**Background**

An army logistics branch supplies forward posts that vehicles can't reach. It needs an unmanned battery hexacopter that carries stores out and surveys the route on the way back. Units order in small lots, about 60 aircraft a year in all. Crews of two move it by van and keep it in ordinary store rooms. The maker builds small series of drones. It has machining, sheet metal, printing and assembly in house, and suppliers for castings, mouldings, composites, extrusions, circuit boards, heat treatment and finishing.

**Goals**

- Carry 20 kg in a covered hold of at least 11 litres, which one person loads from beside the aircraft.
- Hover for 23 minutes without payload at 7 kW, and for at least 10 minutes with 20 kg.
- Give total thrust of at least 1.6 times the loaded weight. Each rotor's support carries 230 N upward.
- Point a camera from level to straight down, and 80° to either side.
- Let the operator start the drives from outside the rotors and stop them by radio. A dead radio must not cut the lift.

**Constraints**

- Supply: 51.8 V nominal, to suit the units' 14-cell chargers.
- Ready to fly without payload: at most 60 kg. With the batteries out: at most 45 kg, for two people to carry.
- Working spread over the rotors: at most 3.5 m.
- For storage it passes a doorway 1.0 m wide and 2.1 m high with its propellers fitted. Two people prepare it, and change batteries, without tools.
- It survives a loaded touchdown at 1.5 m/s on level ground, and keeps 180 mm free under the hold.
- It works in steady rain and in air up to 40 °C.

---

## What 20 kg and 7 kW ask of the rotors

I budget 50 kg for the aircraft, so 70 kg loaded, or 687 N. Unloaded, each rotor lifts 50 × 9.81 / 6 = 82 N.

A 914 mm propeller sweeps 0.656 m². Its ideal hover power is 82 × √(82 / (2 × 1.225 × 0.656)) = 0.59 kW, or 3.5 kW for six. The 7 kW limit then leaves room for an overall efficiency of 50%. At equal efficiency, power goes with the inverse of diameter: 762 mm propellers would need 8.4 kW, which misses the limit.

The motors stand on a 1,075 mm radius. Neighbouring rotors are also 1,075 mm apart, so the tips pass with 161 mm between them. The spread is 2,150 + 914 = 3,064 mm.

Two 33 Ah packs hold 2 × 33 × 51.8 = 3.4 kWh. Using 80% gives 23 minutes at 7 kW. Loaded power is 7 × 1.4^1.5 = 11.6 kW, or 224 A, which gives 14 minutes.

## Getting a 3 m aircraft through a door

| Choice | Option | Result |
|---|---|---|
| Arms | Fold down | The lamp end reaches 777 mm below a hinge that is 676 mm above the floor. Loses |
| Arms | Fold sideways | The motor is 713 mm from the hinge and the next hinge is 362 mm away, so the arms cross. Loses |
| Arms | Take off | Six connectors must each carry up to 87 A and be mated in the field. Loses |
| Arms | **Fold up** | Stands on its legs, 0.86 m wide and 1.85 m high |
| Centre | One 6 mm plate | 187 N m over a 64 mm strip: 187,000 / 384 = 487 MPa, beyond 6061's yield. Loses |
| Centre | **Two 3 mm plates, 60 mm apart** | The same moment becomes 187 / 0.063 = 3.0 kN in each plate |
| Hold | Tub lowered from the deck | Hands must work in the 220 mm below it. Loses |
| Hold | **Drawer** | Slides out sideways on two rails |

The 1.85 m holds with each propeller turned in line with its arm. The lower blade tip then stays above the battery cover.

## A fold joint that carries 162 N m

The arm is a 40 mm tube with a 1.5 mm wall. Its bare part starts 527 mm from the centre: 230 N × 0.548 m = 126 N m, over a section modulus of 1,683 mm³, gives 75 MPa. Laminate of the same size would save about 0.6 kg over all six arms. I keep 6061 tube, which takes close screw holes and anodising.

A turned root sits in a split clamp between the plates. Its tongue and the arm plug's cheeks form a knuckle on a 6 mm pin, 16.5 mm above the arm's axis. The pin doesn't carry the flight load. A union nut, the lock sleeve, screws on to the root with an M54 × 1.5 thread and pulls the plug's face against the root's. At that face thrust makes 230 × 0.7065 = 162 N m. If the joint tips on the top of the root's face, the sleeve pulls about 35 mm lower, with 162 / 0.0355 = 4.6 kN.

Once unscrewed by hand, the sleeve slides back past the hinge. A sprung catch in one of 18 notches keeps it from unscrewing.

Four struts of 25 mm tube tie each side arm to its two neighbours, so that they can't sway against each other. Neighbouring rotors turn opposite ways and push the arms in just that manner. The front bay stays open, because a strut there would cross the camera's level view. The struts come off on eight ball-lock pins, and six of these lock the arms upright.

## Motor and propeller

| | Needed | Available |
|---|---|---|
| Thrust per rotor, loaded hover | 114 N | 219 N at full speed |
| Torque, loaded hover | 8.3 × 114 / 219 = 4.3 N m | 5 N m rated |
| Torque, full speed | 8.3 N m (estimate, to be tested) | 9 N m peak |
| Speed | 4,400 rpm, or 44 V at 100 rpm/V | 51.8 − 260 × 0.015 = 47.9 V, before drops in leads and windings; part-used packs give less, to be tested |

The motor drives the propeller directly. A 12 mm shaft runs in two 6001 bearings, and a nut below them takes the thrust. The blades are bought carbon pieces. At full speed each pulls about 0.12 kg × 0.2 m × 461² = 5.1 kN on an 8 mm shoulder bolt, held at both ends between hub and top plate.

## Legs that are their own springs

With the rotors still holding the weight, a loaded touchdown at 1.5 m/s brings ½ × 70 × 1.5² = 79 J. Four 25 × 2.5 mm tubes of 7075, splayed 25°, store about 26 J each before they yield, or about 100 J in all. This leaves out the short stays between legs and cargo deck, and counts on the feet sliding outward. Pillars between the plates take the legs' moment into both.

The tub hangs 220 mm above the ground. It holds about 13 litres, and the deck is its lid. A 6 mm sprung pin locks it.

## Rain, heat and a dead radio

The packs sit on top under a cover with four thumb screws. Louvres and a trough behind them shed water ahead of the battery bay, and a foam gasket closes the sides and back. Each motor pod drains at the floor of its controller pocket. Loaded, a pack makes 112² × 0.015 = 188 W. Over 14 minutes its 8.5 kg warms by about 19 K, at 1 kJ/kg K.

The contactor is bistable and needs no current to stay closed. It closes on a radio pulse led through the arming switch, and trips on the stop pulse or at the switch. The flight controller has two supplies, one taken ahead of the contactor.

## How the pieces are made at 60 a year

| Pieces | Material | Process and what it asks |
|---|---|---|
| Centre plates, cargo deck, antenna arms and discs | 6061 | Laser; flat shapes |
| Battery tray | 5052 | Laser and bend; 1.5 mm inside radius |
| Roots, arm plugs | 7075 | Turn, then mill the knuckle |
| Lock sleeves, pods, motor bases, bells | 6061 | Turn, then mill |
| Root and strut clamps | 6061 | Mill |
| Hinge pins | Stainless 420 | Turn, harden, grind |
| Arm tubes and struts; legs | 6061; 7075 | Saw and drill stock tube |
| Propeller hubs | 7075 | Mill |
| Shell, cover, tub | ASA | Thermoform and rout; sloping sides, round edges |
| Nose, grille, scoops, baffle, feet | PA12 | Powder printing; no tooling |
| Tub rails | Acetal | Mill |
| Lenses | Acrylic | Turn |

The main bought parts are the motor kits, speed controllers, blades, packs, gimbal, autopilot, radio, contactor, converters, antennas and rangefinders.

## Leads through the knuckle

An 8 AWG pair and a signal lead run inside each arm and pass under the root's tongue. A loop in the body pays out the extra length when the arm rises. The compass sits under one satellite antenna's disc, away from the power leads.

## Assembly and service

Electronics, roots and leg pillars go on the lower plate, and the upper plate closes the frame. Legs, deck, arms and struts follow, then shell and nose. The power board's and flight controller's leads are plugged in through the upper plate's window before the battery tray covers it. Propellers, packs and cover come last. In the field, packs need only thumb screws, buckles and plugs.

## Check against the brief

- Payload 20 kg: thrust is 6 × 219 / 687 = 1.9 times the loaded weight, against 1.6. Met by calculation, for seconds at a time; thrust and the loaded tub to be tested.
- Hold: met, about 13 litres for the 11 asked, loaded from the side.
- Hover: 23 minutes at 7 kW and 14 minutes loaded, or 11 in 40 °C air, by calculation. To be tested.
- 230 N per rotor: tube at 75 MPa, where 6061 yields at 276. The sleeve is only hand tight, so the joint's faces may part slightly. Its preload, and the thread's fatigue if they part, must be worked out before release; then to be load tested.
- Camera: pointing met, 90° down and 90° each way. Beyond about 40° to a side, a front arm crosses the level view. The buyer has still to say whether that will do; if not, the camera must hang lower.
- Start and stop: met, by radio pulses to a contactor that stays closed if the radio dies.
- Supply: met, 51.8 V.
- Mass: 50 kg budgeted (limit 60), 33 kg without packs (limit 45). The aircraft may well come out nearer 55 kg, so it must be weighed. At 55 kg, hovering on 7 kW needs an overall efficiency of 58%. If tests show less, weight must come off.
- Spread: met, 3.06 m of the 3.5 m allowed.
- Doorway: met, 0.86 by 1.85 m through 1.0 by 2.1 m, with the struts off.
- No tools: met for batteries; for folding, only if the sleeve proves tight enough by hand.
- Touchdown: the legs store about 100 J against 79 J if the feet can slide. Their sockets and screws are unproven, and so are the deck, rails and tub flange that stop the payload. The forces on them must be worked out; to be drop tested. Rubber grips dry concrete at 0.6 or more, but these legs slide only below tan 25° = 0.47, so the feet are hard PA12, glued to the legs. The drop test must show that these slide on rough concrete and on grass.
- Ground clearance: met, 220 mm empty and about 207 mm loaded by estimate, with 180 mm needed.
- Rain: to be tested. Heat: 14 loaded minutes would bring the packs to about 59 °C in 40 °C air, before any sun on the cover. To be tested. Lithium-ion cells usually stop at 60 °C, so the flight controller goes by the packs' own temperature readings: it warns the operator at 50 °C and lands by itself at 55 °C. The last 5 K take 5 × 8,500 / 188 = 226 s at loaded hover. Packs that start at 40 °C end the 10 loaded minutes asked for at 40 + 188 × 600 / 8,500 = 53 °C, and reach 55 °C after 15 × 8,500 / 188 = 678 s, or 11 minutes; warmer ones have less in hand. At 55 kg and 50% efficiency a pack makes 124² × 0.015 = 231 W and gets there in 9 minutes: a miss, unless the fan's cooling, not yet worked out, makes up for it. The heat of motors and speed controllers has to be worked out too.

Weak spots, all still open:

- The fold's stop bears only 5.3 mm from the pin, so 50 N on an upright arm's pod loads the pin with 6.7 kN. Its bush then bears 6,700 / (6 × 14) = 80 MPa and reaches its rated 120 MPa at about 75 N, so the stop must move farther from the pin.
- Full thrust draws 87 A through each 80 A fuse and about 520 A through the 300 A main fuse, so it lasts only seconds. A blown main fuse drops the aircraft, so the flight controller must end each burst before the fuses melt. This is missed: the time has still to be worked out from their curves, for fuses already hot from loaded hover and the burst before.
- With a dead radio the drives stay live until someone reaches the arming switch. The switch lies inside the ring of rotors, so the flight controller must trip the contactor itself after landing, by a relay proven not to act in the air. This is missed too: the relay's circuit has still to be worked out, so that no single fault closes it in flight, and then tried.

The model below has neither the time limit on bursts nor this relay yet. Both hold up its release, as do the fold's stop and the sleeve's preload.

design.py (build123d, millimetres) builds the pieces and their assembly, and ends with product, the parts list, where each made piece names the folder of its shop programs. Its other words: bodies: what moves as one, the first standing still; joins: how the copies of a body hold; joints: a tree, each at 0 in the pose drawn; stops: copies that meet at the end of a range; springs: their two ends; cables: drawn only; order: each copy with the way it comes from, and how far; show: about six seconds of the product at work; carries: the load of its use; yearly: how many are made in a year; spec: the ratings, loads, sizes and flows of such a product; drives: what moves each axis; tools: tool points with their payload; balances: it walks, flies, swims or balances. Part 1 of 3:

FILE: design.py
"""Braced heavy-lift hexacopter: six folding arms, 36 inch folding propellers, batteries under a louvred cover, a camera under the nose and a cargo pod between the legs."""

import functools
import math

from build123d import *


PITCH = {3: 0.5, 4: 0.7, 5: 0.8, 6: 1.0, 8: 1.25}
CLEARANCE = {3: 3.4, 4: 4.5, 5: 5.5}
FINE = 1.5  # pitch of the sleeve and lens threads
BOND = 0.3  # play of a bonded spigot
SLIP = 0.1  # play of a clamp bore
SLIT = 2
CLINCH = {4: (5.4, 7.9, 2)}  # self-clinching nuts: hole, body, height


def around(count, start=0):
    return [start + 360 * k / count for k in range(count)]


def polar(radius, azimuth, across=0):
    return tuple(Vector(radius, across).rotate(Axis.Z, azimuth))[:2]


def corners(x, y):
    return [(x, y), (-x, y), (-x, -y), (x, -y)]


# Arms. Sizes along an arm count from the body's centre, heights from the arm plane.
AZIMUTHS = around(6, 300)
MOTOR_R = 1075
ARM_D, ARM_WALL = 40, 1.5
ARM_FROM, ARM_TO = 462, 965
INSERT_L, INSERT_BORE = 130, 34
SPIGOT_D = ARM_D - 2 * ARM_WALL - BOND
TUBE_SCREW_X, KEY_PLAY, INSERT_HOLE = 510, 0.1, 5  # screws in close holes clock plug, strut clamp and pod on the tube

# Centre frame
PLATE_T, PLATE_GAP, PLATE_APOTHEM, PLATE_CORNER = 3, 60, 274, 300
FLOOR, BELLY, DECK_TOP = -PLATE_GAP / 2, -PLATE_GAP / 2 - PLATE_T, PLATE_GAP / 2 + PLATE_T
CLAMP_X, CLAMP_L, CLAMP_W, CLAMP_GAP = 264, 64, 64, 1
CLAMP_BOLT, CLAMP_WAIST, CLAMP_FLOOR = (22, 26), (30, 46), 23
DOWEL_D, DOWEL_L, ROOT_DOWEL_L, DOWEL_X, DOWEL_Z, DOWEL_PRESS = 5, 12, 16, 24, BELLY + 0.2, 0.02
POST_D, POST_THREAD = 10, 12
FRAME_POSTS = [polar(262, a) for a in around(6, 30)]
WINDOW, WINDOW_Y = (208, 175), 12
HAND_HOLES, DRIVER_HOLE_D = [(0, 215, 64), (186, 0, 56), (-186, 0, 56)], 8
POWER_HOLES, POWER_HOLE_D = [(66, -160), (-66, -160)], 26
NOSE_CABLE, NOSE_CABLE_D = (0, -232), 20
COAX_HOLES, COAX_HOLE_D = [(232, -92), (-232, -92)], 14
SWITCH_AT, SWITCH_D = (40, 240), 6

# Fold joint. The root's tongue and the plug's cheeks make a knuckle inside the lock sleeve, a union nut that draws the plug's face against the root's.
RING_X, RING_L, RING_D = 318, 22, 64
ROOT_FROM, ROOT_NECK, ROOT_BORE = 226, 44, 34
ROOT_SEAT_L = CLAMP_L + 0.4  # the dowel places the root, and both shoulders stand clear of the clamp
HINGE_X, HINGE_Z, HINGE_D, HINGE_PLAY, BUSH_D, FOLD = 362, 16.5, 6, 0.2, 8, 90
THREAD_D, THREAD_FROM, THREAD_TO, COLLAR_D = 54, 343, 355, 52.2
GUIDE_D, SPLIT = COLLAR_D - 0.1, 6.5  # the faces meet so far beyond the hinge
TONGUE_W, TONGUE_L, TONGUE_Z, KNUCKLE_R, KNUCKLE_PLAY = 14, 18.5, 10, 7, 0.2
CHEEKS_W, CHEEK_BACK, CHEEK_Z, SLOT_L, SLOT_R = 25, 6.7, -2, 21.5, 6
MOUTH_W, MOUTH_R, MOUTH_BACK, ROOT_BROW = 26.4, 6.5, 12, 11.5
STOW_R = 12  # with the arm upright, a strut's ball-lock pin goes through cheeks and tongue so far from the hinge
COLLAR_TO, PLUG_D, PLUG_FLAT, PLUG_BORE, PLUG_BORE_FROM, PLUG_SPIGOT_L = 389, 44, 21, 30, 14, 65
SLEEVE_FROM, SLEEVE_L, SLEEVE_D, SLEEVE_TAIL, SLEEVE_THREAD, SLEEVE_RELIEF, SLEEVE_TRAVEL = RING_X + RING_L + 1, 57, 60, 55, 12, 4, 33
NOTCHES, NOTCH_W, NOTCH_L = 18, 5, 3.5  # the catch drops into one and keeps the sleeve from turning
PAD_X = SLEEVE_FROM + SLEEVE_L + SLEEVE_TRAVEL
CLIP_D, CLIP_OUTSIDE, CLIP_T = 4, 9, 0.7
PIN_SHANK, PIN_RELIEF_D, PIN_RELIEF_L = HINGE_D - 0.03, 5.5, 1  # the hinge pin is hardened and ground, with a relief under its head

# Safety catch
CATCH_X, CATCH_Z, CATCH_W, CATCH_LIFT, CATCH_PIN = 461, 33, 10, 8, 3
CATCH_NOSE, CATCH_TAIL, TOOTH_W, TOOTH_L = SLEEVE_FROM + SLEEVE_L - NOTCH_L + 1.2 - CATCH_X, 72, NOTCH_W - 0.4, 5
BRACKET_L, BRACKET_W, BRACKET_T, BRACKET_EAR = 58, 18, 3, 12
BRACKET_SCREWS = (PAD_X + 6, PAD_X + 18)
SPRING_ARM, SPRING_D, SPRING_WIRE, SPRING_SEAT, SPRING_FREE = 20, 7, 0.9, 1.5, 13.5  # 15 N as fitted, 4 N at the tail
SPRING_L = CATCH_Z - (PLUG_FLAT + BRACKET_T - SPRING_SEAT)

# Struts, between each side arm and its two neighbours
STRUT_D, STRUT_WALL, STRUT_PIN = 25, 1, 6
BAND_X, BAND_L, BAND_D, BAND_LUG, BAND_LUG_W, BAND_SCREW, BAND_FILLET = 860, 50, 47, 34, 16, (14, 28.5), 6.5
EAR_L, EAR_T, EAR_Y = 20, 6, 45
EAR_X, BAND_KEY_X = BAND_X + (BAND_L - EAR_L) / 2, BAND_X - 13
CLEVIS_NOSE, CLEVIS_SLOT, CLEVIS_BODY, CLEVIS_SPIGOT, CLEVIS_PLAY = 9, 16, 21, 32, 0.4
CLEVIS_SCREW_X = CLEVIS_BODY + CLEVIS_SPIGOT / 2  # clocks the clevis while its glue sets
STRUT_SPAN = EAR_X - 2 * EAR_Y * math.cos(math.radians(30))
STRUT_BAYS = [(0, 1), (1, 2), (3, 4), (4, 5)]

# Motor pod, from the motor's axis
POD_FROM, POD_TO, POD_D, POD_WAIST, POD_NOSE = -185, 52, 58, 47, 50
POD_TOP, POD_BOTTOM, POD_FLAT_FROM, POD_CABLE = 23, -22, -100, 30
POD_WAISTS, PINCH_X, PINCH_Z, PINCH_SEAT, POD_SLIT, POD_SLIT_TO = [(-171, -147), (-133, -106)], (-178, -140), 23.5, 7, 3, -116
HEAD_SEAT, POD_KEY_X = 8, MOTOR_R + PINCH_X[1]
PILOT_D, PILOT_L = 32, 1.2  # centres the motor
POCKET, POCKET_W, POCKET_ROOF, POCKET_R = (-82, 26), 33, 17.5, 6.5
ESC_SCREWS = [(x, y) for x in (POCKET[0] - 5, POCKET[1] + 5) for y in (-11, 11)]
ESC_FLANGE, ESC_H, DRAIN_X, DRAIN_D = 3, 20, POCKET[1] + 5, 5
WEEP, WEEP_W, WEEP_H = (POCKET[0] - 13, POCKET[0] + 4), 6, 4  # a groove over the controller's plate drains the pocket at its floor
MOTOR_SCREWS = corners(19, 12)  # four M4 on a 45 circle
PHASE_X, PHASE_D, PHASE_BORE, PHASE_LEAD = -43, 15, 11.4, 5  # three 10 AWG leads
LENS_D, LENS_THREAD, LENS_BORE, LAMP_X, LAMP_D, LAMP_CABLE, BOARD_T = 46, 36, 28, 40, 33, 12, 1.6
SEAL, SEAL_SEAT = (38, 1.5), (41.5, 1.15)
LAMP_GASKET, LAMP_SQUEEZE = (14, 32, 2), 0.4  # shuts the cable bore behind the lamp
LAMP_BACK = LAMP_X + LAMP_GASKET[2] - LAMP_SQUEEZE
MOUNT_D, MOUNT_STEM, MOUNT_L = 34, 14, 38

# Motor, from the underside of its base
MOTOR_D, RING_BORE, MAGNET_BORE, STATOR_D, STATOR_BORE, SLOTS, POLES = 112, 107, 101, 100, 68, 36, 42
BASE_D, BASE_T, BASE_FLOOR, BASE_HUB, BASE_VENTS, VENT_W = 104, 3, 8, 34, 6, 12
STACK, RING, BEARING_Z = (14, 32), (9, 39), (10, 26)
BEARING_D, BEARING_BORE, BEARING_W, SPACER_D = 28, 12, 8, 16  # 6001-2RS
BELL_UNDER, BELL_WEB, BELL_TOP, BELL_BOSS, BELL_SPOKES, BELL_WINDOW = 42, 45, 52, 42, 6, (26, 48)
SHAFT_SEAT, SHAFT_HEAD, SHAFT_HEAD_L, NUT_THREAD, NUT_PITCH = 14, 18, 3, 10, 0.75

# Propeller
PIVOT_X, PIVOT_D, PIVOT_L, WASHER_T = 32, 8, 25, 1.6
WAVE_T, WAVE_GAP = 0.5, 0.7  # a wave washer sets the blade's friction; the lock nut is drawn up against the bolt's shoulder
LUG_W, LUG_L, LUG_T, BOSS_D, BOSS_T, BLADE_FOLD = 32, 24, 11, 14, 12, 90  # the boss is the blade's steel bush
HUB_W, HUB_PLATE_T, HUB_BLOCK = 34, 4, PIVOT_X - LUG_W / 2 - 0.2
HUB_H = PIVOT_L - HUB_PLATE_T
HUB_FLOOR = HUB_H - BOSS_T - 2 * WASHER_T - WAVE_GAP
HUB_SCREWS = [polar(15.5, a) for a in around(4, 45)]  # four M4 on a 31 circle
# Blade rows: distance from the pivot, leading edge, trailing edge, pitch angle, thickness, camber, thickness at the edges
BLADE = [(20, 15, -14.5, 0, 10.4, 0, 9), (65, 21, -31, 10, 9.5, 2.5, 3), (110, 25, -43, 14, 8.5, 3.8, 1.5), (155, 26, -45, 13, 7.5, 3.7, 1.4), (200, 26, -41, 10.5, 6.5, 3, 1.4),
         (245, 24, -36, 8.5, 5.6, 2.5, 1.3), (290, 21.5, -31, 7, 4.8, 2, 1.2), (335, 18, -26, 6, 4, 1.5, 1.2), (380, 11, -21, 5, 3, 1, 1.2), (425, -5, -17, 4.5, 1.8, 0.2, 1.2)]
CHORD, FULLNESS = (0, 0.04, 0.12, 0.3, 0.5, 0.75, 1), (0, 0.42, 0.78, 1, 0.88, 0.5, 0)
ROTOR_POSE = [(110, 0, 0), (124, 0, 0), (132, 0, 0), (52, 0, 0), (70, -36, 39), (105, 24, -23)]

# Shell and cover. A facet is its azimuth and two points (radius, height) on its slope.
SKIN, ROOF, COVER_TOP, GASKET_T, GASKET_SQUEEZE = 2, 96, 202, 3, 1
SHELL_R, COVER_R, NOSE_R, TRIM_R, SKIRT = 14, 10, 4, 10.5, BELLY + 0.5
SHELL = ((0, (1, ROOF), (0, ROOF)), *((a, (312, 46), (184, ROOF)) for a in (0, 180)), *((a, (272, 52), (186, ROOF)) for a in (90, 270)),
         *((a, (284, BELLY), (272, ROOF)) for a in around(6, 30)), *((a, (314, BELLY), (307, ROOF)) for a in around(6)))
LOUVRE_SLOPE = (270, (208, 136), (135, COVER_TOP))
COVER = ((0, (1, COVER_TOP), (0, COVER_TOP)), LOUVRE_SLOPE, (270, (215, 80), (208, 138)), (90, (164, ROOF), (157, COVER_TOP)), *((a, (129, ROOF), (122, 170)) for a in (0, 180)),
         *((a, (123, 162), (99, COVER_TOP)) for a in (0, 180)), *((a, (147, ROOF), (141, 170)) for a in (189, 351)))
COVER_RIM = [(158, 184), (158, 152), (148, 142), (148, -36), (158, -46), (158, -74), (148, -84), (148, -112), (128, -231), (60, -231), (60, -202)]
BAY, BAY_Y, ROOT_NOTCH = (208, 322), -12, 46
SHELL_SCREWS = [(x, y) for x in (-114, 114) for y in (-78, 120)]
COVER_SCREWS = [(x, y) for y in (-60, 168) for x in (148, -148)]
NOSE_SCREWS = [(x, y) for x in (-34, 34) for y in (-262, -234)]
SHELL_POST_L = ROOF - SKIN - DECK_TOP
GRILLE, GRILLE_T, GRILLE_RIM, SLATS, SLAT_TILT = (212, 184, 84), 3.5, 6, 10, 58
BAFFLE_L, BAFFLE_DEPTH, BAFFLE_LIP, APRON_Y, APRON_W, APRON_Z = 84, 20, 6, -184, 170, ROOF + 1
SCOOP_Y, SCOOP_FROM, SCOOP_EDGE, SCOOP_R, SCOOP_VENT_D = 92, 120, 103.5, 5, 14
SCOOP_VENTS = [(x, SCOOP_Y + y) for x in (-111, 111) for y in (-30, -10, 10, 30)]
SCOOP = ((0, (153, SCOOP_FROM), (127, 194)), (0, (127, 194), (100, 196)), *((a, (54, SCOOP_FROM), (52, 200)) for a in (90, 270)), (180, (-92, 0), (-92, 1)))

# Nose and camera
NOSE_W, NOSE_BACK, NOSE_FRONT, NOSE_FLOOR, NOSE_SEAM, NOSE_TOP, NOSE_WALL = 110, 213, 415, 36, 68, 113, 2.2
NOSE_BROW, NOSE_SLOPE = (270, (NOSE_FRONT, 72), (388, 98)), (270, (388, 98), (310, NOSE_TOP))
NOSE = ((0, (1, NOSE_TOP), (0, NOSE_TOP)), (0, (0, NOSE_FLOOR), (1, NOSE_FLOOR)), NOSE_SLOPE, NOSE_BROW, (270, (NOSE_FRONT, 0), (NOSE_FRONT, 1)),
        (90, (-NOSE_BACK, 0), (-NOSE_BACK, 1)), *((a, (NOSE_W / 2, 0), (NOSE_W / 2, 1)) for a in (0, 180)), *((a, (NOSE_W / 2, 100), (44, NOSE_TOP)) for a in (0, 180)))
SHELF_T = 5
NOSE_BOSSES = [(42, -401), (-42, -401), (34, -305), (-34, -305)]
NOSE_RECESS, NOSE_RECESS_UP = (48, 16, 0.8), 18
NOSE_RIB_X, NOSE_RIB_D, NOSE_RIB_Z, NOSE_NICK_X, NOSE_NICK = 42, 7, (NOSE_FLOOR + 6, 84), 20, (8, 1, 4)
PANE, PANE_T = (44, 20), 1.5
GIMBAL_Y, GIMBAL_D, GIMBAL_H, CAMERA_Z, CAMERA_D, CAMERA_W, GIMBAL_SCREW = -378, 44, 12, -9, 48, 42, 14
LIDAR, LIDAR_SCREW, LIDAR_AHEAD, LIDAR_DOWN = (26, 16, 16), 18, (-368, 84), -328

# Satellite antennas, beside the front arms
GNSS_ALONG, GNSS_ACROSS, GNSS_SCREWS, GNSS_W, GNSS_T, GNSS_POST_D, GNSS_STUD = 413, 77, (240, 262), 20, 6, 14, 12
DISC_D, DISC_T, DISC_Z, HELIX_D, HELIX_H = 90, 2, 34, 20, 50
COMPASS, COMPASS_Y, GNSS_COAX_D = (20, 20, 6), -26, 2  # under the left disc, far from the power leads

# Batteries and electrics
PACK, PACK_X, PACK_Y, PAD_T = (96, 250, 146), 51, 13, 5
TRAY_T, TRAY_R, TRAY_LIP, TRAY_SIDE, TRAY_END = 1.5, 1.5, 24, 170, 170
TRAY_X, TRAY_Y = PACK_X + PACK[0] / 2 + 0.6, PACK[1] / 2 + 0.6
DIVIDER, DIVIDER_Z = (220, 20, 2 * PACK_X - PACK[0]), (20, 126)
TRAY_SCREWS = corners(70, 108)
PACK_Z = DECK_TOP + TRAY_T + PAD_T
STRAP_Y, STRAP_W, STRAP_T = (-50, 76), 25, 1.2  # they run round the bends of the side lips
PACK_LOOP = (92, 25, 10)
FAN, FAN_T, FAN_Y, FAN_Z, FAN_HOLES = 60, 10, TRAY_Y + 12, 46, corners(25, 25)
# A lip is its azimuth, the distance of its inner face, its place along the edge, its width and its height.
TRAY_LIPS = [(0, TRAY_X, 0, TRAY_SIDE, TRAY_LIP), (180, TRAY_X, 0, TRAY_SIDE, TRAY_LIP), (90, TRAY_Y, 0, TRAY_END, TRAY_LIP), (270, TRAY_Y, 66, 44, TRAY_LIP), (270, TRAY_Y, -66, 44, TRAY_LIP),
             (270, FAN_Y, 0, FAN + 8, FAN_Z + FAN / 2 + 4)]
PLUG_X, PLUG_Z, PLUG = 66, 135, (30, 22, 22)
PDB, PDB_T, PDB_R, PDB_HOLES, STANDOFF_L = (130, 160), 2.0, 5, corners(45, 72), 10
PDB_TOP = FLOOR + STANDOFF_L + PDB_T
OUTLETS, OUTLET_PITCH = [(side * 56, side * y) for side in (1, -1) for y in (-44, 0, 44)], 14
FEED_STUDS = [(x, y) for x in (10, 24, -10, -24) for y in (-70, -56)]  # each lead has a two-hole lug
AUX_PLUGS, AUX_INLET = [(x, 42) for x in (24, 8, -8, -24)], (-24, 68)
CONTROLLER, CONTROLLER_PLUG, DAMPER_T = (44, 44, 24), (22, 70), 4
# Bought boxes: length, width, height; two lugs stand 6 beyond the ends
CONVERTER, RADIO, CONTACTOR, FUSE, LUG = (56, 30, 14), (64, 44, 16), (56, 44, 46), (64, 24, 20), 6
CONVERTERS = [(130, 62, 120), (-130, 62, 60), (0, 165, 0), (130, -62, 60)]  # two for 5 V, two for 12 V
RADIO_AT, CONTACTOR_AT, FUSE_AT = (-130, -62, 120), (0, -165, 0), (0, -157, 0)

# Legs, from where their axis meets the belly
LEG_D, LEG_WALL, LEG_L, LEG_SPLAY, LEG_R, LEG_AZIMUTHS = 25, 2.5, 645, 25, 215, (36, 144, 216, 324)
SOCKET_D, SOCKET_NECK, SOCKET_SEAT, SOCKET_L, SOCKET_BOLT = 44, 32, 28, 75, 56
PILLAR_X, PILLAR_D, PILLAR_BORE, PILLAR_HOLES = 3, 36, 16, corners(9, 9)  # takes the leg's moment into both plates
SOCKET_SCREWS, PILLAR_DOWELS = [(PILLAR_X + x, y) for x, y in PILLAR_HOLES], [(0, 13), (0, -13)]
FOOT_D, FOOT_NECK, FOOT_H, FOOT_SOLE = 46, 29, 30, 8
LEG_CLAMP_S, LEG_CLAMP_L, LEG_CLAMP_D, LEG_EAR, LEG_EAR_W = 260, 20, 31, 27, 12
STAY_L, STAY_W, STAY_T, STAY_DIP = 50, 18, 4, 35
LUG_SIZE, LUG_WALL, LUG_LENGTH, LUG_EYE, LUG_SCREWS = 25, 3, 30, 16, [(-8, -10), (8, -10)]
DECK_T, DECK, TUB_RIM, TUB_FLANGE, TUB_H = 2, (270, 215, 288), (245, 190, 241), 23, 112
# The tub is a drawer: its flange runs along x in two rails under the deck, up to a stop
RAIL_L, RAIL_Y, RAIL_T, RAIL_GAP, RAIL_RAMP, RAIL_FLARE, TUB_TRAVEL = 380, (TUB_RIM[1] - 18, TUB_RIM[1] + 1, TUB_RIM[1] + 17), 8, 3, (25, 6), 4, 450
RAIL_HOLES = [(x, TUB_RIM[1] + 9) for x in (-135, -45, 45, 135)]
STOP_X, LATCH_AT, LATCH_D, LATCH_SHANK, LATCH_LIFT = -TUB_RIM[0] - 3.5, (110, TUB_RIM[1] - 11), 6, 8.3, 7
# The pin passes the flange where a rail carries it and ends in the rail's lip. Each flange has a slot, so the tub locks either way round
LATCH_ROOM, LATCH_SLOT_L = 8, 12
LATCH_SLOTS = [(side * LATCH_AT[0], side * (LATCH_AT[1] + 1)) for side in (1, -1)]
HANDLE_SPAN, HANDLE_UP, HANDLE_FOOT, EYE_RISE, EYE_BAR = 100, 15, 7, 10, 5
WHIP_AT, WHIP_SCREW, COAX_D, TIES = (110, -132), 14, 3, (200, 120)

splay, dip = math.radians(LEG_SPLAY), math.radians(STAY_DIP)
ARM_PLANE = -BELLY + (SOCKET_SEAT + LEG_L + FOOT_SOLE) * math.cos(splay) + FOOT_D / 2 * math.sin(splay)
EYE_R, EYE_Z = LEG_R + LEG_CLAMP_S * math.sin(splay) - LEG_EAR * math.cos(splay), BELLY - LEG_CLAMP_S * math.cos(splay) - LEG_EAR * math.sin(splay)
LUG_R, DECK_Z = EYE_R - STAY_L * math.cos(dip), EYE_Z - STAY_L * math.sin(dip) - LUG_EYE
TUB = ((0, (1, TUB_H), (0, TUB_H)), *((a, (r - TUB_FLANGE, 0), (r - TUB_FLANGE - 14, TUB_H)) for r, ways in zip(TUB_RIM, ((0, 180), (90, 270), LEG_AZIMUTHS)) for a in ways))
TUB_Z = DECK_Z - DECK_T - RAIL_GAP + SKIN

# Half sections of the turned pieces: (diameter, place along the axis[, chamfer]), round the outside and back through the bore
root_seat, root_hinge, root_thread = (CLAMP_X - ROOT_SEAT_L / 2 - RING_X, CLAMP_X + ROOT_SEAT_L / 2 - RING_X), HINGE_X - RING_X, (THREAD_FROM - RING_X, THREAD_TO - RING_X)
ROOT = [(ROOT_NECK, ROOT_FROM - RING_X, 1), (ROOT_NECK, root_seat[0]), (ARM_D, root_seat[0]), (ARM_D, root_seat[1]), (ROOT_NECK, root_seat[1]), (ROOT_NECK, 0), (RING_D, 0, 1.5), (RING_D, RING_L, 1.5),
        (THREAD_D - 2.4, RING_L), (THREAD_D - 2.4, root_thread[0]), (THREAD_D, root_thread[0]), (THREAD_D, root_thread[1] - 1), (GUIDE_D, root_thread[1]), (GUIDE_D, root_hinge + TONGUE_L, 1),
        (0, root_hinge + TONGUE_L), (0, root_hinge - MOUTH_BACK), (ROOT_BORE, root_hinge - MOUTH_BACK), (ROOT_BORE, ROOT_FROM - RING_X, 1)]
plug_collar, plug_shoulder = COLLAR_TO - HINGE_X, ARM_FROM - HINGE_X
ARM_PLUG = [(0, -CHEEK_BACK), (GUIDE_D, -CHEEK_BACK), (GUIDE_D, plug_collar, 0.4), (PLUG_D, plug_collar), (PLUG_D, plug_shoulder, 0.5), (SPIGOT_D, plug_shoulder), (SPIGOT_D, plug_shoulder + PLUG_SPIGOT_L, 1),
            (PLUG_BORE, plug_shoulder + PLUG_SPIGOT_L), (PLUG_BORE, PLUG_BORE_FROM), (0, PLUG_BORE_FROM)]
sleeve_flange, sleeve_guide = COLLAR_TO - SLEEVE_FROM, SLEEVE_THREAD + SLEEVE_RELIEF
SLEEVE = [(SLEEVE_D, 0, 0.5), (SLEEVE_D, 46), (SLEEVE_TAIL, 52), (SLEEVE_TAIL, SLEEVE_L, 0.5), (PLUG_D + 0.3, SLEEVE_L), (PLUG_D + 0.3, sleeve_flange, 0.6), (COLLAR_D, sleeve_flange), (COLLAR_D, sleeve_guide),
          (THREAD_D + 0.6, sleeve_guide), (THREAD_D + 0.6, SLEEVE_THREAD), (THREAD_D, SLEEVE_THREAD), (THREAD_D, 0)]
HINGE_PIN = [(0, -1.5), (9, -1.5, 0.4), (9, 0), (PIN_RELIEF_D, 0), (PIN_RELIEF_D, PIN_RELIEF_L), (PIN_SHANK, PIN_RELIEF_L), (PIN_SHANK, CHEEKS_W + 0.1), (CLIP_D, CHEEKS_W + 0.1), (CLIP_D, CHEEKS_W + CLIP_T + 0.15),
             (PIN_SHANK, CHEEKS_W + CLIP_T + 0.15), (PIN_SHANK, CHEEKS_W + 2.5, 0.5), (0, CHEEKS_W + 2.5)]
TUBE_INSERT = [(SPIGOT_D, 0, 0.4), (SPIGOT_D, INSERT_L, 0.4), (INSERT_BORE, INSERT_L), (INSERT_BORE, 0)]
clevis_spigot, clevis_end = STRUT_D - 2 * STRUT_WALL - BOND, CLEVIS_BODY + CLEVIS_SPIGOT
STRUT_END = [(0, -CLEVIS_NOSE), (STRUT_D, -CLEVIS_NOSE, 3), (STRUT_D, CLEVIS_BODY), (clevis_spigot, CLEVIS_BODY), (clevis_spigot, clevis_end, 0.5), (18, clevis_end), (18, CLEVIS_BODY + 4), (0, CLEVIS_BODY + 4)]
tube_seat = ARM_TO - MOTOR_R
POD = [(POD_D, POD_FROM, 1), *(p for a, b in POD_WAISTS for p in ((POD_D, a), (POD_WAIST, a), (POD_WAIST, b), (POD_D, b))), (POD_D, 30), (POD_NOSE, POD_TO), (SEAL_SEAT[0], POD_TO),
       (SEAL_SEAT[0], POD_TO - SEAL_SEAT[1]), (LENS_THREAD, POD_TO - SEAL_SEAT[1]), (LENS_THREAD, LAMP_X + 4), (LENS_THREAD + 0.6, LAMP_X + 4), (LENS_THREAD + 0.6, LAMP_X), (LAMP_CABLE, LAMP_X),
       (LAMP_CABLE, POCKET[1] - 3), (0, POCKET[1] - 3), (0, POCKET[0] + 3), (POD_CABLE, POCKET[0] + 3), (POD_CABLE, tube_seat), (ARM_D + SLIP, tube_seat), (ARM_D + SLIP, POD_FROM, 0.8)]
lens_flange = POD_TO - LAMP_BACK - BOARD_T
LENS = [(LENS_BORE, 0), (LENS_THREAD, 0, 1), (LENS_THREAD, lens_flange - 3), (LENS_THREAD - 2.2, lens_flange - 3), (LENS_THREAD - 2.2, lens_flange), (LENS_D, lens_flange), (LENS_D, lens_flange + 4)]
LENS_CROWN, LENS_HOLLOW = lens_flange + 12, lens_flange + 3
hub_top, bearing_seat, upper_seat = BEARING_Z[1] + BEARING_W, BEARING_D + 0.03, BEARING_Z[1] - 0.1  # the lower bearing takes the thrust
MOTOR_BASE = [(BASE_D, 0, 0.5), (BASE_D, BASE_T), (STATOR_BORE + 3, BASE_T), (STATOR_BORE + 3, STACK[0]), (STATOR_BORE - 0.06, STACK[0]), (STATOR_BORE - 0.06, STACK[1], 0.5), (BASE_HUB, STACK[1]), (BASE_HUB, hub_top),
              (bearing_seat, hub_top, 0.3), (bearing_seat, upper_seat), (25, upper_seat), (25, BEARING_Z[0] + BEARING_W), (bearing_seat, BEARING_Z[0] + BEARING_W), (bearing_seat, -PILOT_L, 0.4),
              (PILOT_D - 0.06, -PILOT_L, 0.4), (PILOT_D - 0.06, 0)]
BELL = [(RING_BORE - 0.06, RING[1] - 4, 0.4), (RING_BORE - 0.06, RING[1]), (MOTOR_D, RING[1]), (MOTOR_D, BELL_WEB, 2), (BELL_BOSS, BELL_WEB), (BELL_BOSS, BELL_TOP, 0.5), (SHAFT_SEAT, BELL_TOP, 0.4),
        (SHAFT_SEAT, BELL_UNDER), (RING_BORE - 4, BELL_UNDER), (RING_BORE - 4, RING[1] - 4)]
SHAFT = [(0, 2), (NUT_THREAD, 2, 0.6), (NUT_THREAD, BEARING_Z[0] - 1), (NUT_THREAD - 1.1, BEARING_Z[0] - 1), (NUT_THREAD - 1.1, BEARING_Z[0] + 0.5), (BEARING_BORE - 0.01, BEARING_Z[0] + 0.5, 0.3), (BEARING_BORE - 0.01, BELL_UNDER + 0.5),
         (SHAFT_SEAT + 0.04, BELL_UNDER + 0.5, 0.3), (SHAFT_SEAT + 0.04, BELL_TOP), (SHAFT_HEAD, BELL_TOP), (SHAFT_HEAD, BELL_TOP + SHAFT_HEAD_L, 0.5), (0, BELL_TOP + SHAFT_HEAD_L)]
SPACER = [(SPACER_D, 0), (SPACER_D, BEARING_W), (BEARING_BORE + 0.2, BEARING_W), (BEARING_BORE + 0.2, 0)]
PILLAR = [(PILLAR_D, 0, 0.5), (PILLAR_D, PLATE_GAP, 0.5), (PILLAR_BORE, PLATE_GAP), (PILLAR_BORE, 0)]
FRAME_POST = [(POST_D, 0, 0.4), (POST_D, PLATE_GAP, 0.4), (0, PLATE_GAP), (0, 0)]
SHELL_POST = [(POST_D, 0, 0.4), (POST_D, SHELL_POST_L, 0.4), (0, SHELL_POST_L), (0, 0)]
gnss_post = DISC_Z - BELLY
GNSS_POST = [(8, -GNSS_STUD, 0.8), (8, -2.5), (6.2, -2.5), (6.2, 0), (GNSS_POST_D, 0), (GNSS_POST_D, gnss_post, 0.4), (6.8, gnss_post), (6.8, 12), (4, 12), (4, -GNSS_STUD)]
ROD_MOUNT = [(MOUNT_STEM, -MOUNT_L, 0.4), (MOUNT_STEM, -22), (MOUNT_D, -5), (MOUNT_D, 0), (DRAIN_D, 0), (DRAIN_D, -MOUNT_L)]
LEG_SOCKET = [(SOCKET_NECK, -SOCKET_L, 0.8), (SOCKET_NECK, -34), (SOCKET_D, -22), (SOCKET_D, 11), (0, 11), (0, -SOCKET_SEAT), (LEG_D + 0.2, -SOCKET_SEAT), (LEG_D + 0.2, -SOCKET_L, 0.5)]
FOOT = [(0, 3), (FOOT_D - 18, 3), (FOOT_D - 12, 0), (FOOT_D, 0), (FOOT_D - 0.4, 4), (FOOT_NECK + 3, 19), (FOOT_NECK, FOOT_H), (LEG_D + BOND, FOOT_H), (LEG_D + BOND, FOOT_SOLE), (0, FOOT_SOLE)]

UP, DOWN = (Align.CENTER, Align.CENTER, Align.MIN), (Align.CENTER, Align.CENTER, Align.MAX)


def chamfered(rows):
    """The corners (radius, place) of a half section, with its chamfers cut."""
    points, out = [Vector(row[0] / 2, row[1]) for row in rows], []
    for k, row in enumerate(rows):
        near = (points[k - 1], points[(k + 1) % len(rows)])
        out += [points[k] + (p - points[k]).normalized() * row[2] for p in near] if len(row) > 2 else [points[k]]
    return [(p.X, p.Y) for p in out]


def half_section(rows, axis=Axis.Z):
    with BuildSketch(Plane.XZ if axis == Axis.Z else Plane.YX) as section:
        Polygon(*chamfered(rows), align=None)
    return section.sketch


def sink(d, depth):
    """A hole down from each current location."""
    Cylinder(d / 2, depth, align=DOWN, mode=Mode.SUBTRACT)


def tapped(d, depth):
    """A blind thread, with its core hole two pitches deeper."""
    sink(d, depth)
    sink(round(d - PITCH[d], 1), depth + 2 * PITCH[d])


def circles(points, d):
    with Locations(*points):
        Circle(d / 2, mode=Mode.SUBTRACT)


def block(xs, ys, zs, mode=Mode.ADD):
    with Locations((min(xs), min(ys), min(zs))):
        Box(*(abs(b - a) for a, b in (xs, ys, zs)), align=Align.MIN, mode=mode)


def facet(azimuth, low, high):
    """The plane of a facet, with its origin midway between the two points and y up the slope."""
    (r0, z0), (r1, z1) = low, high
    origin, across, normal = (Vector(v).rotate(Axis.Z, azimuth) for v in (((r0 + r1) / 2, 0, (z0 + z1) / 2), (0, 1, 0), (z1 - z0, 0, r0 - r1)))
    return Plane(origin, across, normal)


@functools.cache
def hull(facets, radius, grow=0):
    """The solid inside the facets with all edges rounded, grown or shrunk evenly."""
    with BuildPart() as body:
        block((-500, 500), (-500, 500), (-100, 300))
        for side in facets:
            split(bisect_by=facet(*side).offset(-radius), keep=Keep.BOTTOM)
        offset(amount=radius + grow, kind=Kind.ARC)
    return body.part


def octagon(sizes, radius):
    """The outline of the cargo pod: half length, half width and distance of the corner sides."""
    with BuildSketch() as outline:
        Rectangle(2 * sizes[0], 2 * sizes[1])
        for azimuth in LEG_AZIMUTHS[:2]:
            Rectangle(2 * sizes[2], 1000, rotation=azimuth, mode=Mode.INTERSECT)
        fillet(outline.vertices(), radius)
    return outline.sketch


def lug_holes(size, at):
    return [(at[0] + x, at[1] + y) for x, y in (polar(size[0] / 2 + LUG, at[2] + a) for a in (0, 180))]


ROOT_BOLTS = [polar(CLAMP_X + x, a, y) for a in AZIMUTHS for x, y in corners(*CLAMP_BOLT)]
ROOT_DOWELS = [polar(CLAMP_X - DOWEL_X, a) for a in AZIMUTHS]
LOCATING_DOWELS = [polar(CLAMP_X + DOWEL_X, a) for a in AZIMUTHS] + [polar(LEG_R + PILLAR_X + x, a, y) for a in LEG_AZIMUTHS for x, y in PILLAR_DOWELS]
LEG_SCREWS = [polar(LEG_R + x, a, y) for a in LEG_AZIMUTHS for x, y in SOCKET_SCREWS]
GNSS_SIDES = [(AZIMUTHS[0], GNSS_ACROSS), (AZIMUTHS[5], -GNSS_ACROSS)]
GNSS_HOLES = [polar(x, a, y) for a, y in GNSS_SIDES for x in GNSS_SCREWS]
UNIT_HOLES = [p for size, at in [*((CONVERTER, c) for c in CONVERTERS), (RADIO, RADIO_AT), (CONTACTOR, CONTACTOR_AT)] for p in lug_holes(size, at)]
TRAY_HOLES = [(x, PACK_Y + y) for x, y in TRAY_SCREWS]
SHELL_POSTS = SHELL_SCREWS + COVER_SCREWS + NOSE_SCREWS
DECK_HOLES = [polar(LUG_R + x, a, y) for a in LEG_AZIMUTHS for x, y in LUG_SCREWS]
WHIP_HOLES = [(WHIP_AT[0], WHIP_AT[1] + y) for y in (-WHIP_SCREW, WHIP_SCREW)]
RAIL_STUDS = [(side * x, side * y) for side in (1, -1) for x, y in RAIL_HOLES] + [(STOP_X, 0)]
TUB_ENDS = [facet(*side).location * Pos(0, HANDLE_UP) for side in TUB[1:3]]
HANDLE_SCREWS = [Pos(side * HANDLE_SPAN / 2) for side in (1, -1)]


# Centre frame


def plate_outline():
    with BuildSketch() as outline:
        RegularPolygon(PLATE_APOTHEM, 6, major_radius=False)
        RegularPolygon(PLATE_CORNER, 6, major_radius=False, rotation=30, mode=Mode.INTERSECT)
        fillet(outline.vertices(), 8)
        circles(ROOT_BOLTS, CLEARANCE[5])
        circles(FRAME_POSTS, CLEARANCE[4])
        circles(LEG_SCREWS, CLEARANCE[5])
    return outline.sketch


def make_lower_plate():
    with BuildPart() as plate:
        with BuildSketch():
            add(plate_outline())
            circles(ROOT_DOWELS + LOCATING_DOWELS, DOWEL_D + 0.05)
            circles(COAX_HOLES, COAX_HOLE_D)
            circles([SWITCH_AT], SWITCH_D + 0.2)
            circles(GNSS_HOLES, CLINCH[4][0])
            circles(PDB_HOLES + UNIT_HOLES, 3)
        extrude(amount=PLATE_T)
    return plate.part


def make_upper_plate():
    with BuildPart() as plate:
        with BuildSketch():
            add(plate_outline())
            with Locations((0, WINDOW_Y)):
                RectangleRounded(*WINDOW, 8, mode=Mode.SUBTRACT)
            for x, y, d in HAND_HOLES:
                circles([(x, y)], d)
            circles(POWER_HOLES, POWER_HOLE_D)
            circles([NOSE_CABLE], POWER_HOLE_D)
            circles(SHELL_POSTS, CLEARANCE[4])
            circles(UNIT_HOLES, DRIVER_HOLE_D)
            circles(TRAY_HOLES, CLINCH[4][0])
            circles(lug_holes(FUSE, FUSE_AT), 3)
        extrude(amount=PLATE_T)
    return plate.part


def make_root_clamp():
    """One half of a ribbed split clamp; the root lies along x."""
    top = PLATE_GAP / 2
    with BuildPart() as clamp:
        with BuildSketch(Plane.XY.offset(CLAMP_GAP / 2)):
            RectangleRounded(CLAMP_L, CLAMP_W, 3)
            with Locations((0, CLAMP_WAIST[1] / 2 + 10), (0, -CLAMP_WAIST[1] / 2 - 10)):
                RectangleRounded(CLAMP_WAIST[0], 20, 6.5, mode=Mode.SUBTRACT)
            circles(corners(*CLAMP_BOLT), CLEARANCE[5])
            circles([(DOWEL_X, 0), (-DOWEL_X, 0)], DOWEL_D - DOWEL_PRESS)
        extrude(amount=top - CLAMP_GAP / 2)
        with BuildSketch(Plane.XY.offset(CLAMP_FLOOR)):
            with GridLocations(20, 0, 2, 1):
                RectangleRounded(17, CLAMP_WAIST[1] - 6, 3.5)
        extrude(amount=top, mode=Mode.SUBTRACT)
        Cylinder(ARM_D / 2, CLAMP_L, rotation=(0, 90, 0), mode=Mode.SUBTRACT)
    return clamp.part


def post(rows, length):
    with BuildPart() as pillar:
        revolve(half_section(rows), Axis.Z)
        with Locations(Plane.XY.offset(length), Plane.YX):
            tapped(4, POST_THREAD)
    return pillar.part


def make_frame_post():
    return post(FRAME_POST, PLATE_GAP)


def make_leg_pillar():
    with BuildPart() as pillar:
        revolve(half_section(PILLAR), Axis.Z)
        with Locations(*[(x, y, PLATE_GAP) for x, y in PILLAR_HOLES]):
            sink(CLEARANCE[5], PLATE_GAP)
        with Locations(*[Plane((x, y, 0), z_dir=(0, 0, -1)) for x, y in PILLAR_DOWELS]):
            sink(DOWEL_D - DOWEL_PRESS, DOWEL_L)
    return pillar.part


def make_shell_post():
    return post(SHELL_POST, SHELL_POST_L)


# Fold joint


def cross_hole(d, x, z=0, length=100):
    """A hole along y."""
    with Locations((x, 0, z)):
        Cylinder(d / 2, length, rotation=(90, 0, 0), mode=Mode.SUBTRACT)


def make_root():
    """The leads leave by the mouth under the tongue; the wall beside the tongue stops the raised arm."""
    wall, tip, low = root_hinge - KNUCKLE_R, root_hinge + TONGUE_L, -PLUG_BORE / 2
    with BuildPart() as root:
        revolve(half_section(ROOT, Axis.X), Axis.X)
        block((root_hinge + SPLIT, tip), (-RING_D, RING_D), (-RING_D, TONGUE_Z), Mode.SUBTRACT)
        for side in (1, -1):
            block((root_hinge + SPLIT, tip), (side * TONGUE_W / 2, side * RING_D), (0, RING_D), Mode.SUBTRACT)
            block((wall, tip), (side * TONGUE_W / 2, side * RING_D), (ROOT_BROW, RING_D), Mode.SUBTRACT)
            block((wall, tip), (side * TONGUE_W / 2, side * MOUTH_W / 2), (0, RING_D), Mode.SUBTRACT)
        with BuildSketch(Plane.YZ.offset(root_hinge - MOUTH_BACK)):
            with Locations((0, (low + TONGUE_Z) / 2)):
                RectangleRounded(MOUTH_W, TONGUE_Z - low, MOUTH_R)
        extrude(amount=MOUTH_BACK + TONGUE_L, mode=Mode.SUBTRACT)
        cross_hole(BUSH_D, root_hinge, HINGE_Z)
        cross_hole(STRUT_PIN + 0.1, root_hinge + STOW_R, HINGE_Z)
        with Locations((CLAMP_X - DOWEL_X - RING_X, 0, 0)):
            sink(DOWEL_D - DOWEL_PRESS, ARM_D)
    return root.part


def make_arm_plug():
    """Along x from the hinge. The slot between the cheeks takes the root's tongue and guides the leads."""
    top, slot = HINGE_Z + KNUCKLE_R, TONGUE_W + 2 * KNUCKLE_PLAY
    with BuildPart() as plug:
        revolve(half_section(ARM_PLUG, Axis.X), Axis.X)
        with BuildPart(mode=Mode.SUBTRACT):
            block((-CHEEK_BACK, SPLIT), (-RING_D, RING_D), (-RING_D, RING_D))
            with BuildSketch(Plane.XZ) as cheek:
                Polygon((-CHEEK_BACK, CHEEK_Z), (SPLIT, CHEEK_Z), (SPLIT, top), (-CHEEK_BACK, top), align=None)
                fillet(cheek.vertices().group_by(Axis.X)[0].sort_by(Axis.Y)[-1], KNUCKLE_R)
            extrude(amount=CHEEKS_W / 2, both=True, mode=Mode.SUBTRACT)
        block((SPLIT, plug_collar), (-RING_D, RING_D), (top, RING_D), Mode.SUBTRACT)
        with BuildSketch(Plane.YZ.offset(SLOT_L)):
            with Locations((0, -PLUG_BORE / 2 + 1)):
                RectangleRounded(slot, RING_D, SLOT_R, align=(Align.CENTER, Align.MIN))
        extrude(amount=-RING_D, mode=Mode.SUBTRACT)
        cross_hole(HINGE_D + HINGE_PLAY, 0, HINGE_Z)
        cross_hole(STRUT_PIN + 0.1, 0, HINGE_Z - STOW_R)
        block((PAD_X - HINGE_X, plug_shoulder), (-20, 20), (PLUG_FLAT, RING_D), Mode.SUBTRACT)
        with Locations(*[(x - HINGE_X, 0, PLUG_FLAT) for x in BRACKET_SCREWS]):
            sink(3, PLUG_FLAT)
        cross_hole(4, TUBE_SCREW_X - HINGE_X)
    return plug.part


def make_lock_sleeve():
    with BuildPart() as sleeve:
        revolve(half_section(SLEEVE, Axis.X), Axis.X)
        with Locations(*[Pos(SLEEVE_L) * Rot(a, 0, 0) for a in around(NOTCHES)[: NOTCHES // 2]]):
            Box(2 * NOTCH_L, NOTCH_W, SLEEVE_D, mode=Mode.SUBTRACT)
    return sleeve.part


def make_hinge_pin():
    with BuildPart() as pin:
        revolve(half_section(HINGE_PIN), Axis.Z)
    return pin.part


def make_catch_bracket():
    """About the catch's pivot."""
    start, foot = PAD_X - CATCH_X, PLUG_FLAT - CATCH_Z
    with BuildPart() as bracket:
        with BuildSketch(Plane.XY.offset(foot)):
            with Locations((start + BRACKET_L / 2, 0)):
                RectangleRounded(BRACKET_L, BRACKET_W, 2)
            circles([(x - CATCH_X, 0) for x in BRACKET_SCREWS], CLEARANCE[3])
        extrude(amount=BRACKET_T)
        for side in (1, -1):
            block((-BRACKET_EAR / 2, BRACKET_EAR / 2), (side * (CATCH_W / 2 + 0.15), side * BRACKET_W / 2), (foot, 4.5))
        with Locations((SPRING_ARM, 0, foot + BRACKET_T)):
            sink(SPRING_D + 0.5, SPRING_SEAT)
        Cylinder((CATCH_PIN - DOWEL_PRESS) / 2, BRACKET_W, rotation=(90, 0, 0), mode=Mode.SUBTRACT)
    return bracket.part


def make_catch_lever():
    """The tooth lies in a notch of the sleeve; a thumb on the tail lifts it."""
    rest = PLUG_D / 2 - CATCH_Z
    with BuildPart() as lever:
        with BuildSketch(Plane.XZ) as side:
            Polygon((CATCH_NOSE, rest), (CATCH_NOSE + TOOTH_L, rest), (CATCH_NOSE + 12, -3), (-8, -3), (0, -4.5), (8, -3), (CATCH_TAIL, -3), (CATCH_TAIL, 1), (40, 3), (0, 4.5), (CATCH_NOSE + 6, 2), (CATCH_NOSE, -3), align=None)
            fillet([v for v in side.vertices() if CATCH_NOSE + 10 < v.X < 10 and v.Y < 0], 4.5)
            Circle(CATCH_PIN / 2 + 0.05, mode=Mode.SUBTRACT)
        extrude(amount=CATCH_W / 2, both=True)
        for side in (1, -1):
            block((CATCH_NOSE, CATCH_NOSE + TOOTH_L), (side * TOOTH_W / 2, side * CATCH_W), (rest, CATCH_W), Mode.SUBTRACT)
        with Locations((SPRING_ARM, 0, 0)):
            sink(SPRING_D + 0.5, 5)
    return lever.part


def make_catch_spring():
    return make_ring(SPRING_D - 2 * SPRING_WIRE, SPRING_D, SPRING_L)


# Tubes and struts


ARM_HOLES = [(x - ARM_FROM, side, 4 + KEY_PLAY) for x in (TUBE_SCREW_X, BAND_KEY_X, POD_KEY_X) for side in (1, -1)]
STRUT_HOLES = [(x - CLEVIS_BODY, 1, 3 + KEY_PLAY) for x in (CLEVIS_SCREW_X, STRUT_SPAN - CLEVIS_SCREW_X)]
LEG_HOLES = [(SOCKET_BOLT - SOCKET_SEAT, side, CLEARANCE[4]) for side in (1, -1)]
INSERT_HOLES = [x - ARM_TO + INSERT_L for x in (BAND_KEY_X, POD_KEY_X)]


def tube(d, wall, length, holes):
    """Along x. A hole is its place, its side of y and its diameter."""
    with BuildPart() as pipe:
        with BuildSketch(Plane.YZ):
            Circle(d / 2)
            Circle(d / 2 - wall, mode=Mode.SUBTRACT)
        extrude(amount=length)
        for x, side, size in holes:
            with Locations(Plane((x, 0, 0), z_dir=(0, -side, 0))):
                sink(size, d)
    return pipe.part


def make_arm_tube():
    return tube(ARM_D, ARM_WALL, ARM_TO - ARM_FROM, ARM_HOLES)


def make_strut():
    return tube(STRUT_D, STRUT_WALL, STRUT_SPAN - 2 * CLEVIS_BODY, STRUT_HOLES)


def make_leg():
    return tube(LEG_D, LEG_WALL, LEG_L, LEG_HOLES)


def make_tube_insert():
    with BuildPart() as insert:
        revolve(half_section(TUBE_INSERT, Axis.X), Axis.X)
        for x in INSERT_HOLES:
            cross_hole(INSERT_HOLE, x)
    return insert.part


def band_outline(ears):
    with BuildSketch(Plane.YZ) as outline:
        Circle(BAND_D / 2)
        Rectangle(BAND_LUG_W, BAND_LUG, align=(Align.CENTER, Align.MAX))
        for azimuth in ears:
            with Locations(Rot(0, 0, azimuth)):
                Rectangle(EAR_Y + EAR_L / 2, EAR_T, align=(Align.MIN, Align.CENTER))
        fillet([v for v in outline.vertices() if abs(math.hypot(v.X, v.Y) - BAND_D / 2) < 0.01 and min(abs(v.X), abs(v.Y)) > 1], BAND_FILLET)
        Circle((ARM_D + SLIP) / 2, mode=Mode.SUBTRACT)
    return outline.sketch


def strut_clamp(ears):
    """A slit band along x with its pinch lugs below, and an ear and a key screw at each of these angles from y."""
    with BuildPart() as band:
        extrude(band_outline(()), amount=BAND_L / 2, both=True)
        extrude(band_outline(ears).moved(Pos(EAR_X - BAND_X)), amount=EAR_L / 2, both=True)
        block((-BAND_L, BAND_L), (-SLIT / 2, SLIT / 2), (-BAND_LUG, 0), Mode.SUBTRACT)
        for azimuth in ears:
            with Locations(Rot(azimuth, 0, 0) * Pos(EAR_X - BAND_X, EAR_Y, EAR_T)):
                sink(STRUT_PIN + 0.1, 2 * EAR_T)
            with Locations(Rot(azimuth + 90, 0, 0) * Pos(BAND_KEY_X - BAND_X)):
                sink(4, BAND_D)
        for x in (-BAND_SCREW[0], BAND_SCREW[0]):
            with Locations(Plane((x, 0, -BAND_SCREW[1]), z_dir=(0, -1, 0))):
                sink(4, BAND_LUG_W / 2 + 4)
            with Locations(Plane((x, 0, -BAND_SCREW[1]), z_dir=(0, 1, 0))):
                sink(CLEARANCE[4], BAND_LUG_W / 2 + 4)
            with Locations(Plane((x, 1 - BAND_LUG_W / 2, -BAND_SCREW[1]), z_dir=(0, 1, 0))):
                sink(HEAD_SEAT, 10)
    return band.part


def make_single_clamp():
    return strut_clamp((90,))


def make_double_clamp():
    return strut_clamp((0, 180))

def make_strut_end():
    slot = (EAR_T + CLEVIS_PLAY) / 2
    with BuildPart() as clevis:
        revolve(half_section(STRUT_END, Axis.X), Axis.X)
        block((-CLEVIS_NOSE, CLEVIS_SLOT), (-STRUT_D, STRUT_D), (-slot, slot), Mode.SUBTRACT)
        Cylinder(STRUT_PIN / 2 + 0.05, 2 * STRUT_D, mode=Mode.SUBTRACT)
        with Locations((CLEVIS_SCREW_X, 0, 0)):
            sink(3, STRUT_D)
    return clevis.part


# Pod, motor and propeller


def make_pod():
    with BuildPart() as pod:
        revolve(half_section(POD, Axis.X), Axis.X)
        block((POD_FLAT_FROM, POD_TO), (-POD_D, POD_D), (POD_TOP, POD_D), Mode.SUBTRACT)
        block((POD_FLAT_FROM, POD_TO), (-POD_D, POD_D), (-POD_D, POD_BOTTOM), Mode.SUBTRACT)
        with BuildSketch(Plane.XY.offset(POCKET_ROOF)):
            with Locations((sum(POCKET) / 2, 0)):
                RectangleRounded(POCKET[1] - POCKET[0], POCKET_W, POCKET_R)
        extrude(amount=-POD_D, mode=Mode.SUBTRACT)
        with Locations(Plane.XY.offset(POD_TOP)):
            with Locations(*MOTOR_SCREWS):
                sink(CLEARANCE[4], 10)
            with Locations((PHASE_X, 0)):
                sink(PHASE_D, 10)
            sink(PILOT_D, PILOT_L + 0.3)
        cross_hole(4, POD_KEY_X - MOTOR_R)
        with Locations(*[(x, y, 0) for x, y in ESC_SCREWS[:2]]):
            sink(3, POD_D)
        with Locations(*[Plane((x, y, POD_BOTTOM), z_dir=(0, 0, -1)) for x, y in ESC_SCREWS[2:]]):
            tapped(3, 10)
        with Locations((DRAIN_X, 0, 0)):
            sink(DRAIN_D, POD_D)
        with BuildSketch(Plane.XY.offset(POD_BOTTOM)):
            with Locations((sum(WEEP) / 2, 0)):
                SlotCenterToCenter(WEEP[1] - WEEP[0], WEEP_W)
        extrude(amount=WEEP_H, mode=Mode.SUBTRACT)
        with BuildSketch(Plane.XY.offset(ARM_D / 2 - 3)):
            with Locations((POD_FROM, 0)):
                SlotCenterToCenter(2 * (POD_SLIT_TO - POD_FROM), POD_SLIT)
        extrude(amount=POD_D, mode=Mode.SUBTRACT)
        for x in PINCH_X:
            with Locations(Plane((x, 0, PINCH_Z), z_dir=(0, -1, 0))):
                sink(4, POD_D)
            with Locations(Plane((x, 0, PINCH_Z), z_dir=(0, 1, 0))):
                sink(CLEARANCE[4], POD_D)
            with BuildSketch(Plane.XZ.offset(PINCH_SEAT)):
                with Locations((x, PINCH_Z + 5)):
                    SlotCenterToCenter(10, HEAD_SEAT, rotation=90)
            extrude(amount=POD_D, mode=Mode.SUBTRACT)
    return pod.part


def make_motor_base():
    with BuildPart() as base:
        revolve(half_section(MOTOR_BASE), Axis.Z)
        with BuildSketch(Plane.XY.offset(BASE_FLOOR)):
            Circle(STATOR_BORE / 2 - 2.5)
            Circle(BASE_HUB / 2, mode=Mode.SUBTRACT)
        extrude(amount=STACK[1], mode=Mode.SUBTRACT)
        with BuildSketch():
            for azimuth in around(BASE_VENTS):
                SlotArc(Edge.make_circle(-PHASE_X, start_angle=azimuth - 17, end_angle=azimuth + 17), VENT_W)
            with Locations(*MOTOR_SCREWS):
                Circle(2)
        extrude(amount=BASE_FLOOR, mode=Mode.SUBTRACT)
    return base.part


def make_bell():
    with BuildPart() as bell:
        revolve(half_section(BELL), Axis.Z)
        with BuildSketch(Plane.XY.offset(BELL_UNDER)) as windows:
            Circle(BELL_WINDOW[1])
            Circle(BELL_WINDOW[0], mode=Mode.SUBTRACT)
            for azimuth in around(BELL_SPOKES)[: BELL_SPOKES // 2]:
                Rectangle(MOTOR_D, 14, rotation=azimuth, mode=Mode.SUBTRACT)
            fillet(windows.vertices(), 4.5)
            with Locations(*HUB_SCREWS):
                Circle(2)
        extrude(amount=BELL_TOP - BELL_UNDER, mode=Mode.SUBTRACT)
    return bell.part


def make_motor_shaft():
    with BuildPart() as shaft:
        revolve(half_section(SHAFT), Axis.Z)
    return shaft.part


def make_bearing_spacer():
    with BuildPart() as spacer:
        revolve(half_section(SPACER), Axis.Z)
    return spacer.part


def hub_outline():
    with BuildSketch() as outline:
        SlotCenterToCenter(2 * PIVOT_X, HUB_W)
        circles([(PIVOT_X, 0), (-PIVOT_X, 0)], PIVOT_D + 0.05)
        circles(HUB_SCREWS, CLEARANCE[4])
    return outline.sketch


def make_prop_hub():
    with BuildPart() as hub:
        extrude(hub_outline(), amount=HUB_H)
        for side in (1, -1):
            block((side * HUB_BLOCK, side * 2 * PIVOT_X), (-HUB_W, HUB_W), (HUB_FLOOR, HUB_H), Mode.SUBTRACT)
        with Locations((0, 0, HUB_H)):
            sink(SHAFT_HEAD + 0.05, HUB_H)
    return hub.part


def make_hub_plate():
    with BuildPart() as plate:
        extrude(hub_outline(), amount=HUB_PLATE_T)
    return plate.part


def blade_line(row, hand, side):
    """Points along the chord: side 1 is the upper face, -1 the lower."""
    x, lead, trail, pitch, thick, camber, edge = row
    line = []
    for t, full in zip(CHORD, FULLNESS):
        y, land = lead + (trail - lead) * t, edge - 0.4 * t
        line.append((x, hand * y, y * math.tan(math.radians(pitch)) + camber * (4 * t * (1 - t) - 0.5) + side * (land + (thick - land) * full) / 2))
    return line


def blade_section(row, hand):
    upper, lower = blade_line(row, hand, 1), blade_line(row, hand, -1)
    return Face(Wire([Edge.make_spline(upper, parameters=CHORD), Edge.make_line(upper[-1], lower[-1]), Edge.make_spline(lower, parameters=CHORD), Edge.make_line(lower[0], upper[0])]))


def blade(hand):
    """A bought carbon blade, about its pivot; hand 1 turns anticlockwise seen from above."""
    with BuildPart() as wing:
        with BuildSketch():
            Circle(LUG_W / 2)
            Rectangle(LUG_L, LUG_W, align=(Align.MIN, Align.CENTER))
        extrude(amount=LUG_T / 2, both=True)
        chamfer(wing.edges().group_by(Axis.Z)[0] + wing.edges().group_by(Axis.Z)[-1], 0.8)
        Cylinder(BOSS_D / 2, BOSS_T)
        Hole(PIVOT_D / 2 + 0.03)
        loft([blade_section(row, hand) for row in BLADE])
    return wing.part


def make_blade_ccw():
    return blade(1)


def make_blade_cw():
    return blade(-1)


def make_lens():
    with BuildPart() as lens:
        with BuildSketch(Plane.XZ):
            with BuildLine():
                Polyline((0, LENS_CROWN), (0, LENS_HOLLOW), (LENS_BORE / 2, LENS_HOLLOW), *chamfered(LENS))
                TangentArc((0, LENS_CROWN), chamfered(LENS)[-1], tangent=(1, 0))
            make_face()
        revolve(axis=Axis.Z)
    return lens.part


def make_lamp_board():
    with BuildPart() as board:
        Cylinder(LAMP_D / 2, BOARD_T, align=UP)
    return board.part


def make_lamp_gasket():
    return make_ring(*LAMP_GASKET)


def make_rod_mount():
    with BuildPart() as mount:
        revolve(half_section(ROD_MOUNT), Axis.Z)
        for _, y in ESC_SCREWS[2:]:
            with Locations((0, y, 0)):
                sink(CLEARANCE[3], 4)
            with Locations((0, y, -4)):
                sink(6.5, MOUNT_L)
        with Locations(Plane((0, 0, -MOUNT_L), z_dir=(0, 0, -1))):
            tapped(8, 12)
    return mount.part


# Shell, cover and nose


def make_shell():
    with BuildPart() as shell:
        add(hull(SHELL, SHELL_R))
        add(hull(SHELL, SHELL_R, -SKIN), mode=Mode.SUBTRACT)
        split(bisect_by=Plane.XY.offset(SKIRT))
        with BuildSketch(Plane.XY.offset(DECK_TOP)):
            with Locations((0, BAY_Y)):
                RectangleRounded(*BAY, 6)
            for points, d in ((SHELL_SCREWS + COVER_SCREWS, CLEARANCE[4]), (NOSE_SCREWS, POST_D + 2), ([NOSE_CABLE], NOSE_CABLE_D)):
                with Locations(*points):
                    Circle(d / 2)
        extrude(amount=ROOF, mode=Mode.SUBTRACT)
        with PolarLocations(PLATE_CORNER, 6):
            block((-10, 30), (-ROOT_NOTCH / 2, ROOT_NOTCH / 2), (BELLY, ROOT_NOTCH / 2), Mode.SUBTRACT)
    return shell.part


def cover_outline():
    """The trim of the cover seen from above, with the louvre window, the side vents and the screw holes."""
    slope, (wide, narrow, length) = facet(*LOUVRE_SLOPE), (size / 2 - GRILLE_RIM for size in GRILLE)
    with BuildSketch() as outline:
        Polygon(*[(-x, y) for x, y in COVER_RIM], *COVER_RIM[::-1], align=None)
        fillet(outline.vertices(), TRIM_R)
        with BuildSketch(mode=Mode.SUBTRACT) as window:
            Polygon(*[tuple(slope.from_local_coords(p))[:2] for p in ((-wide, -length), (wide, -length), (narrow, length), (-narrow, length))], align=None)
            fillet(window.vertices(), TRIM_R)
        circles(SCOOP_VENTS, SCOOP_VENT_D)
        circles(COVER_SCREWS, CLEARANCE[4])
    return outline.sketch
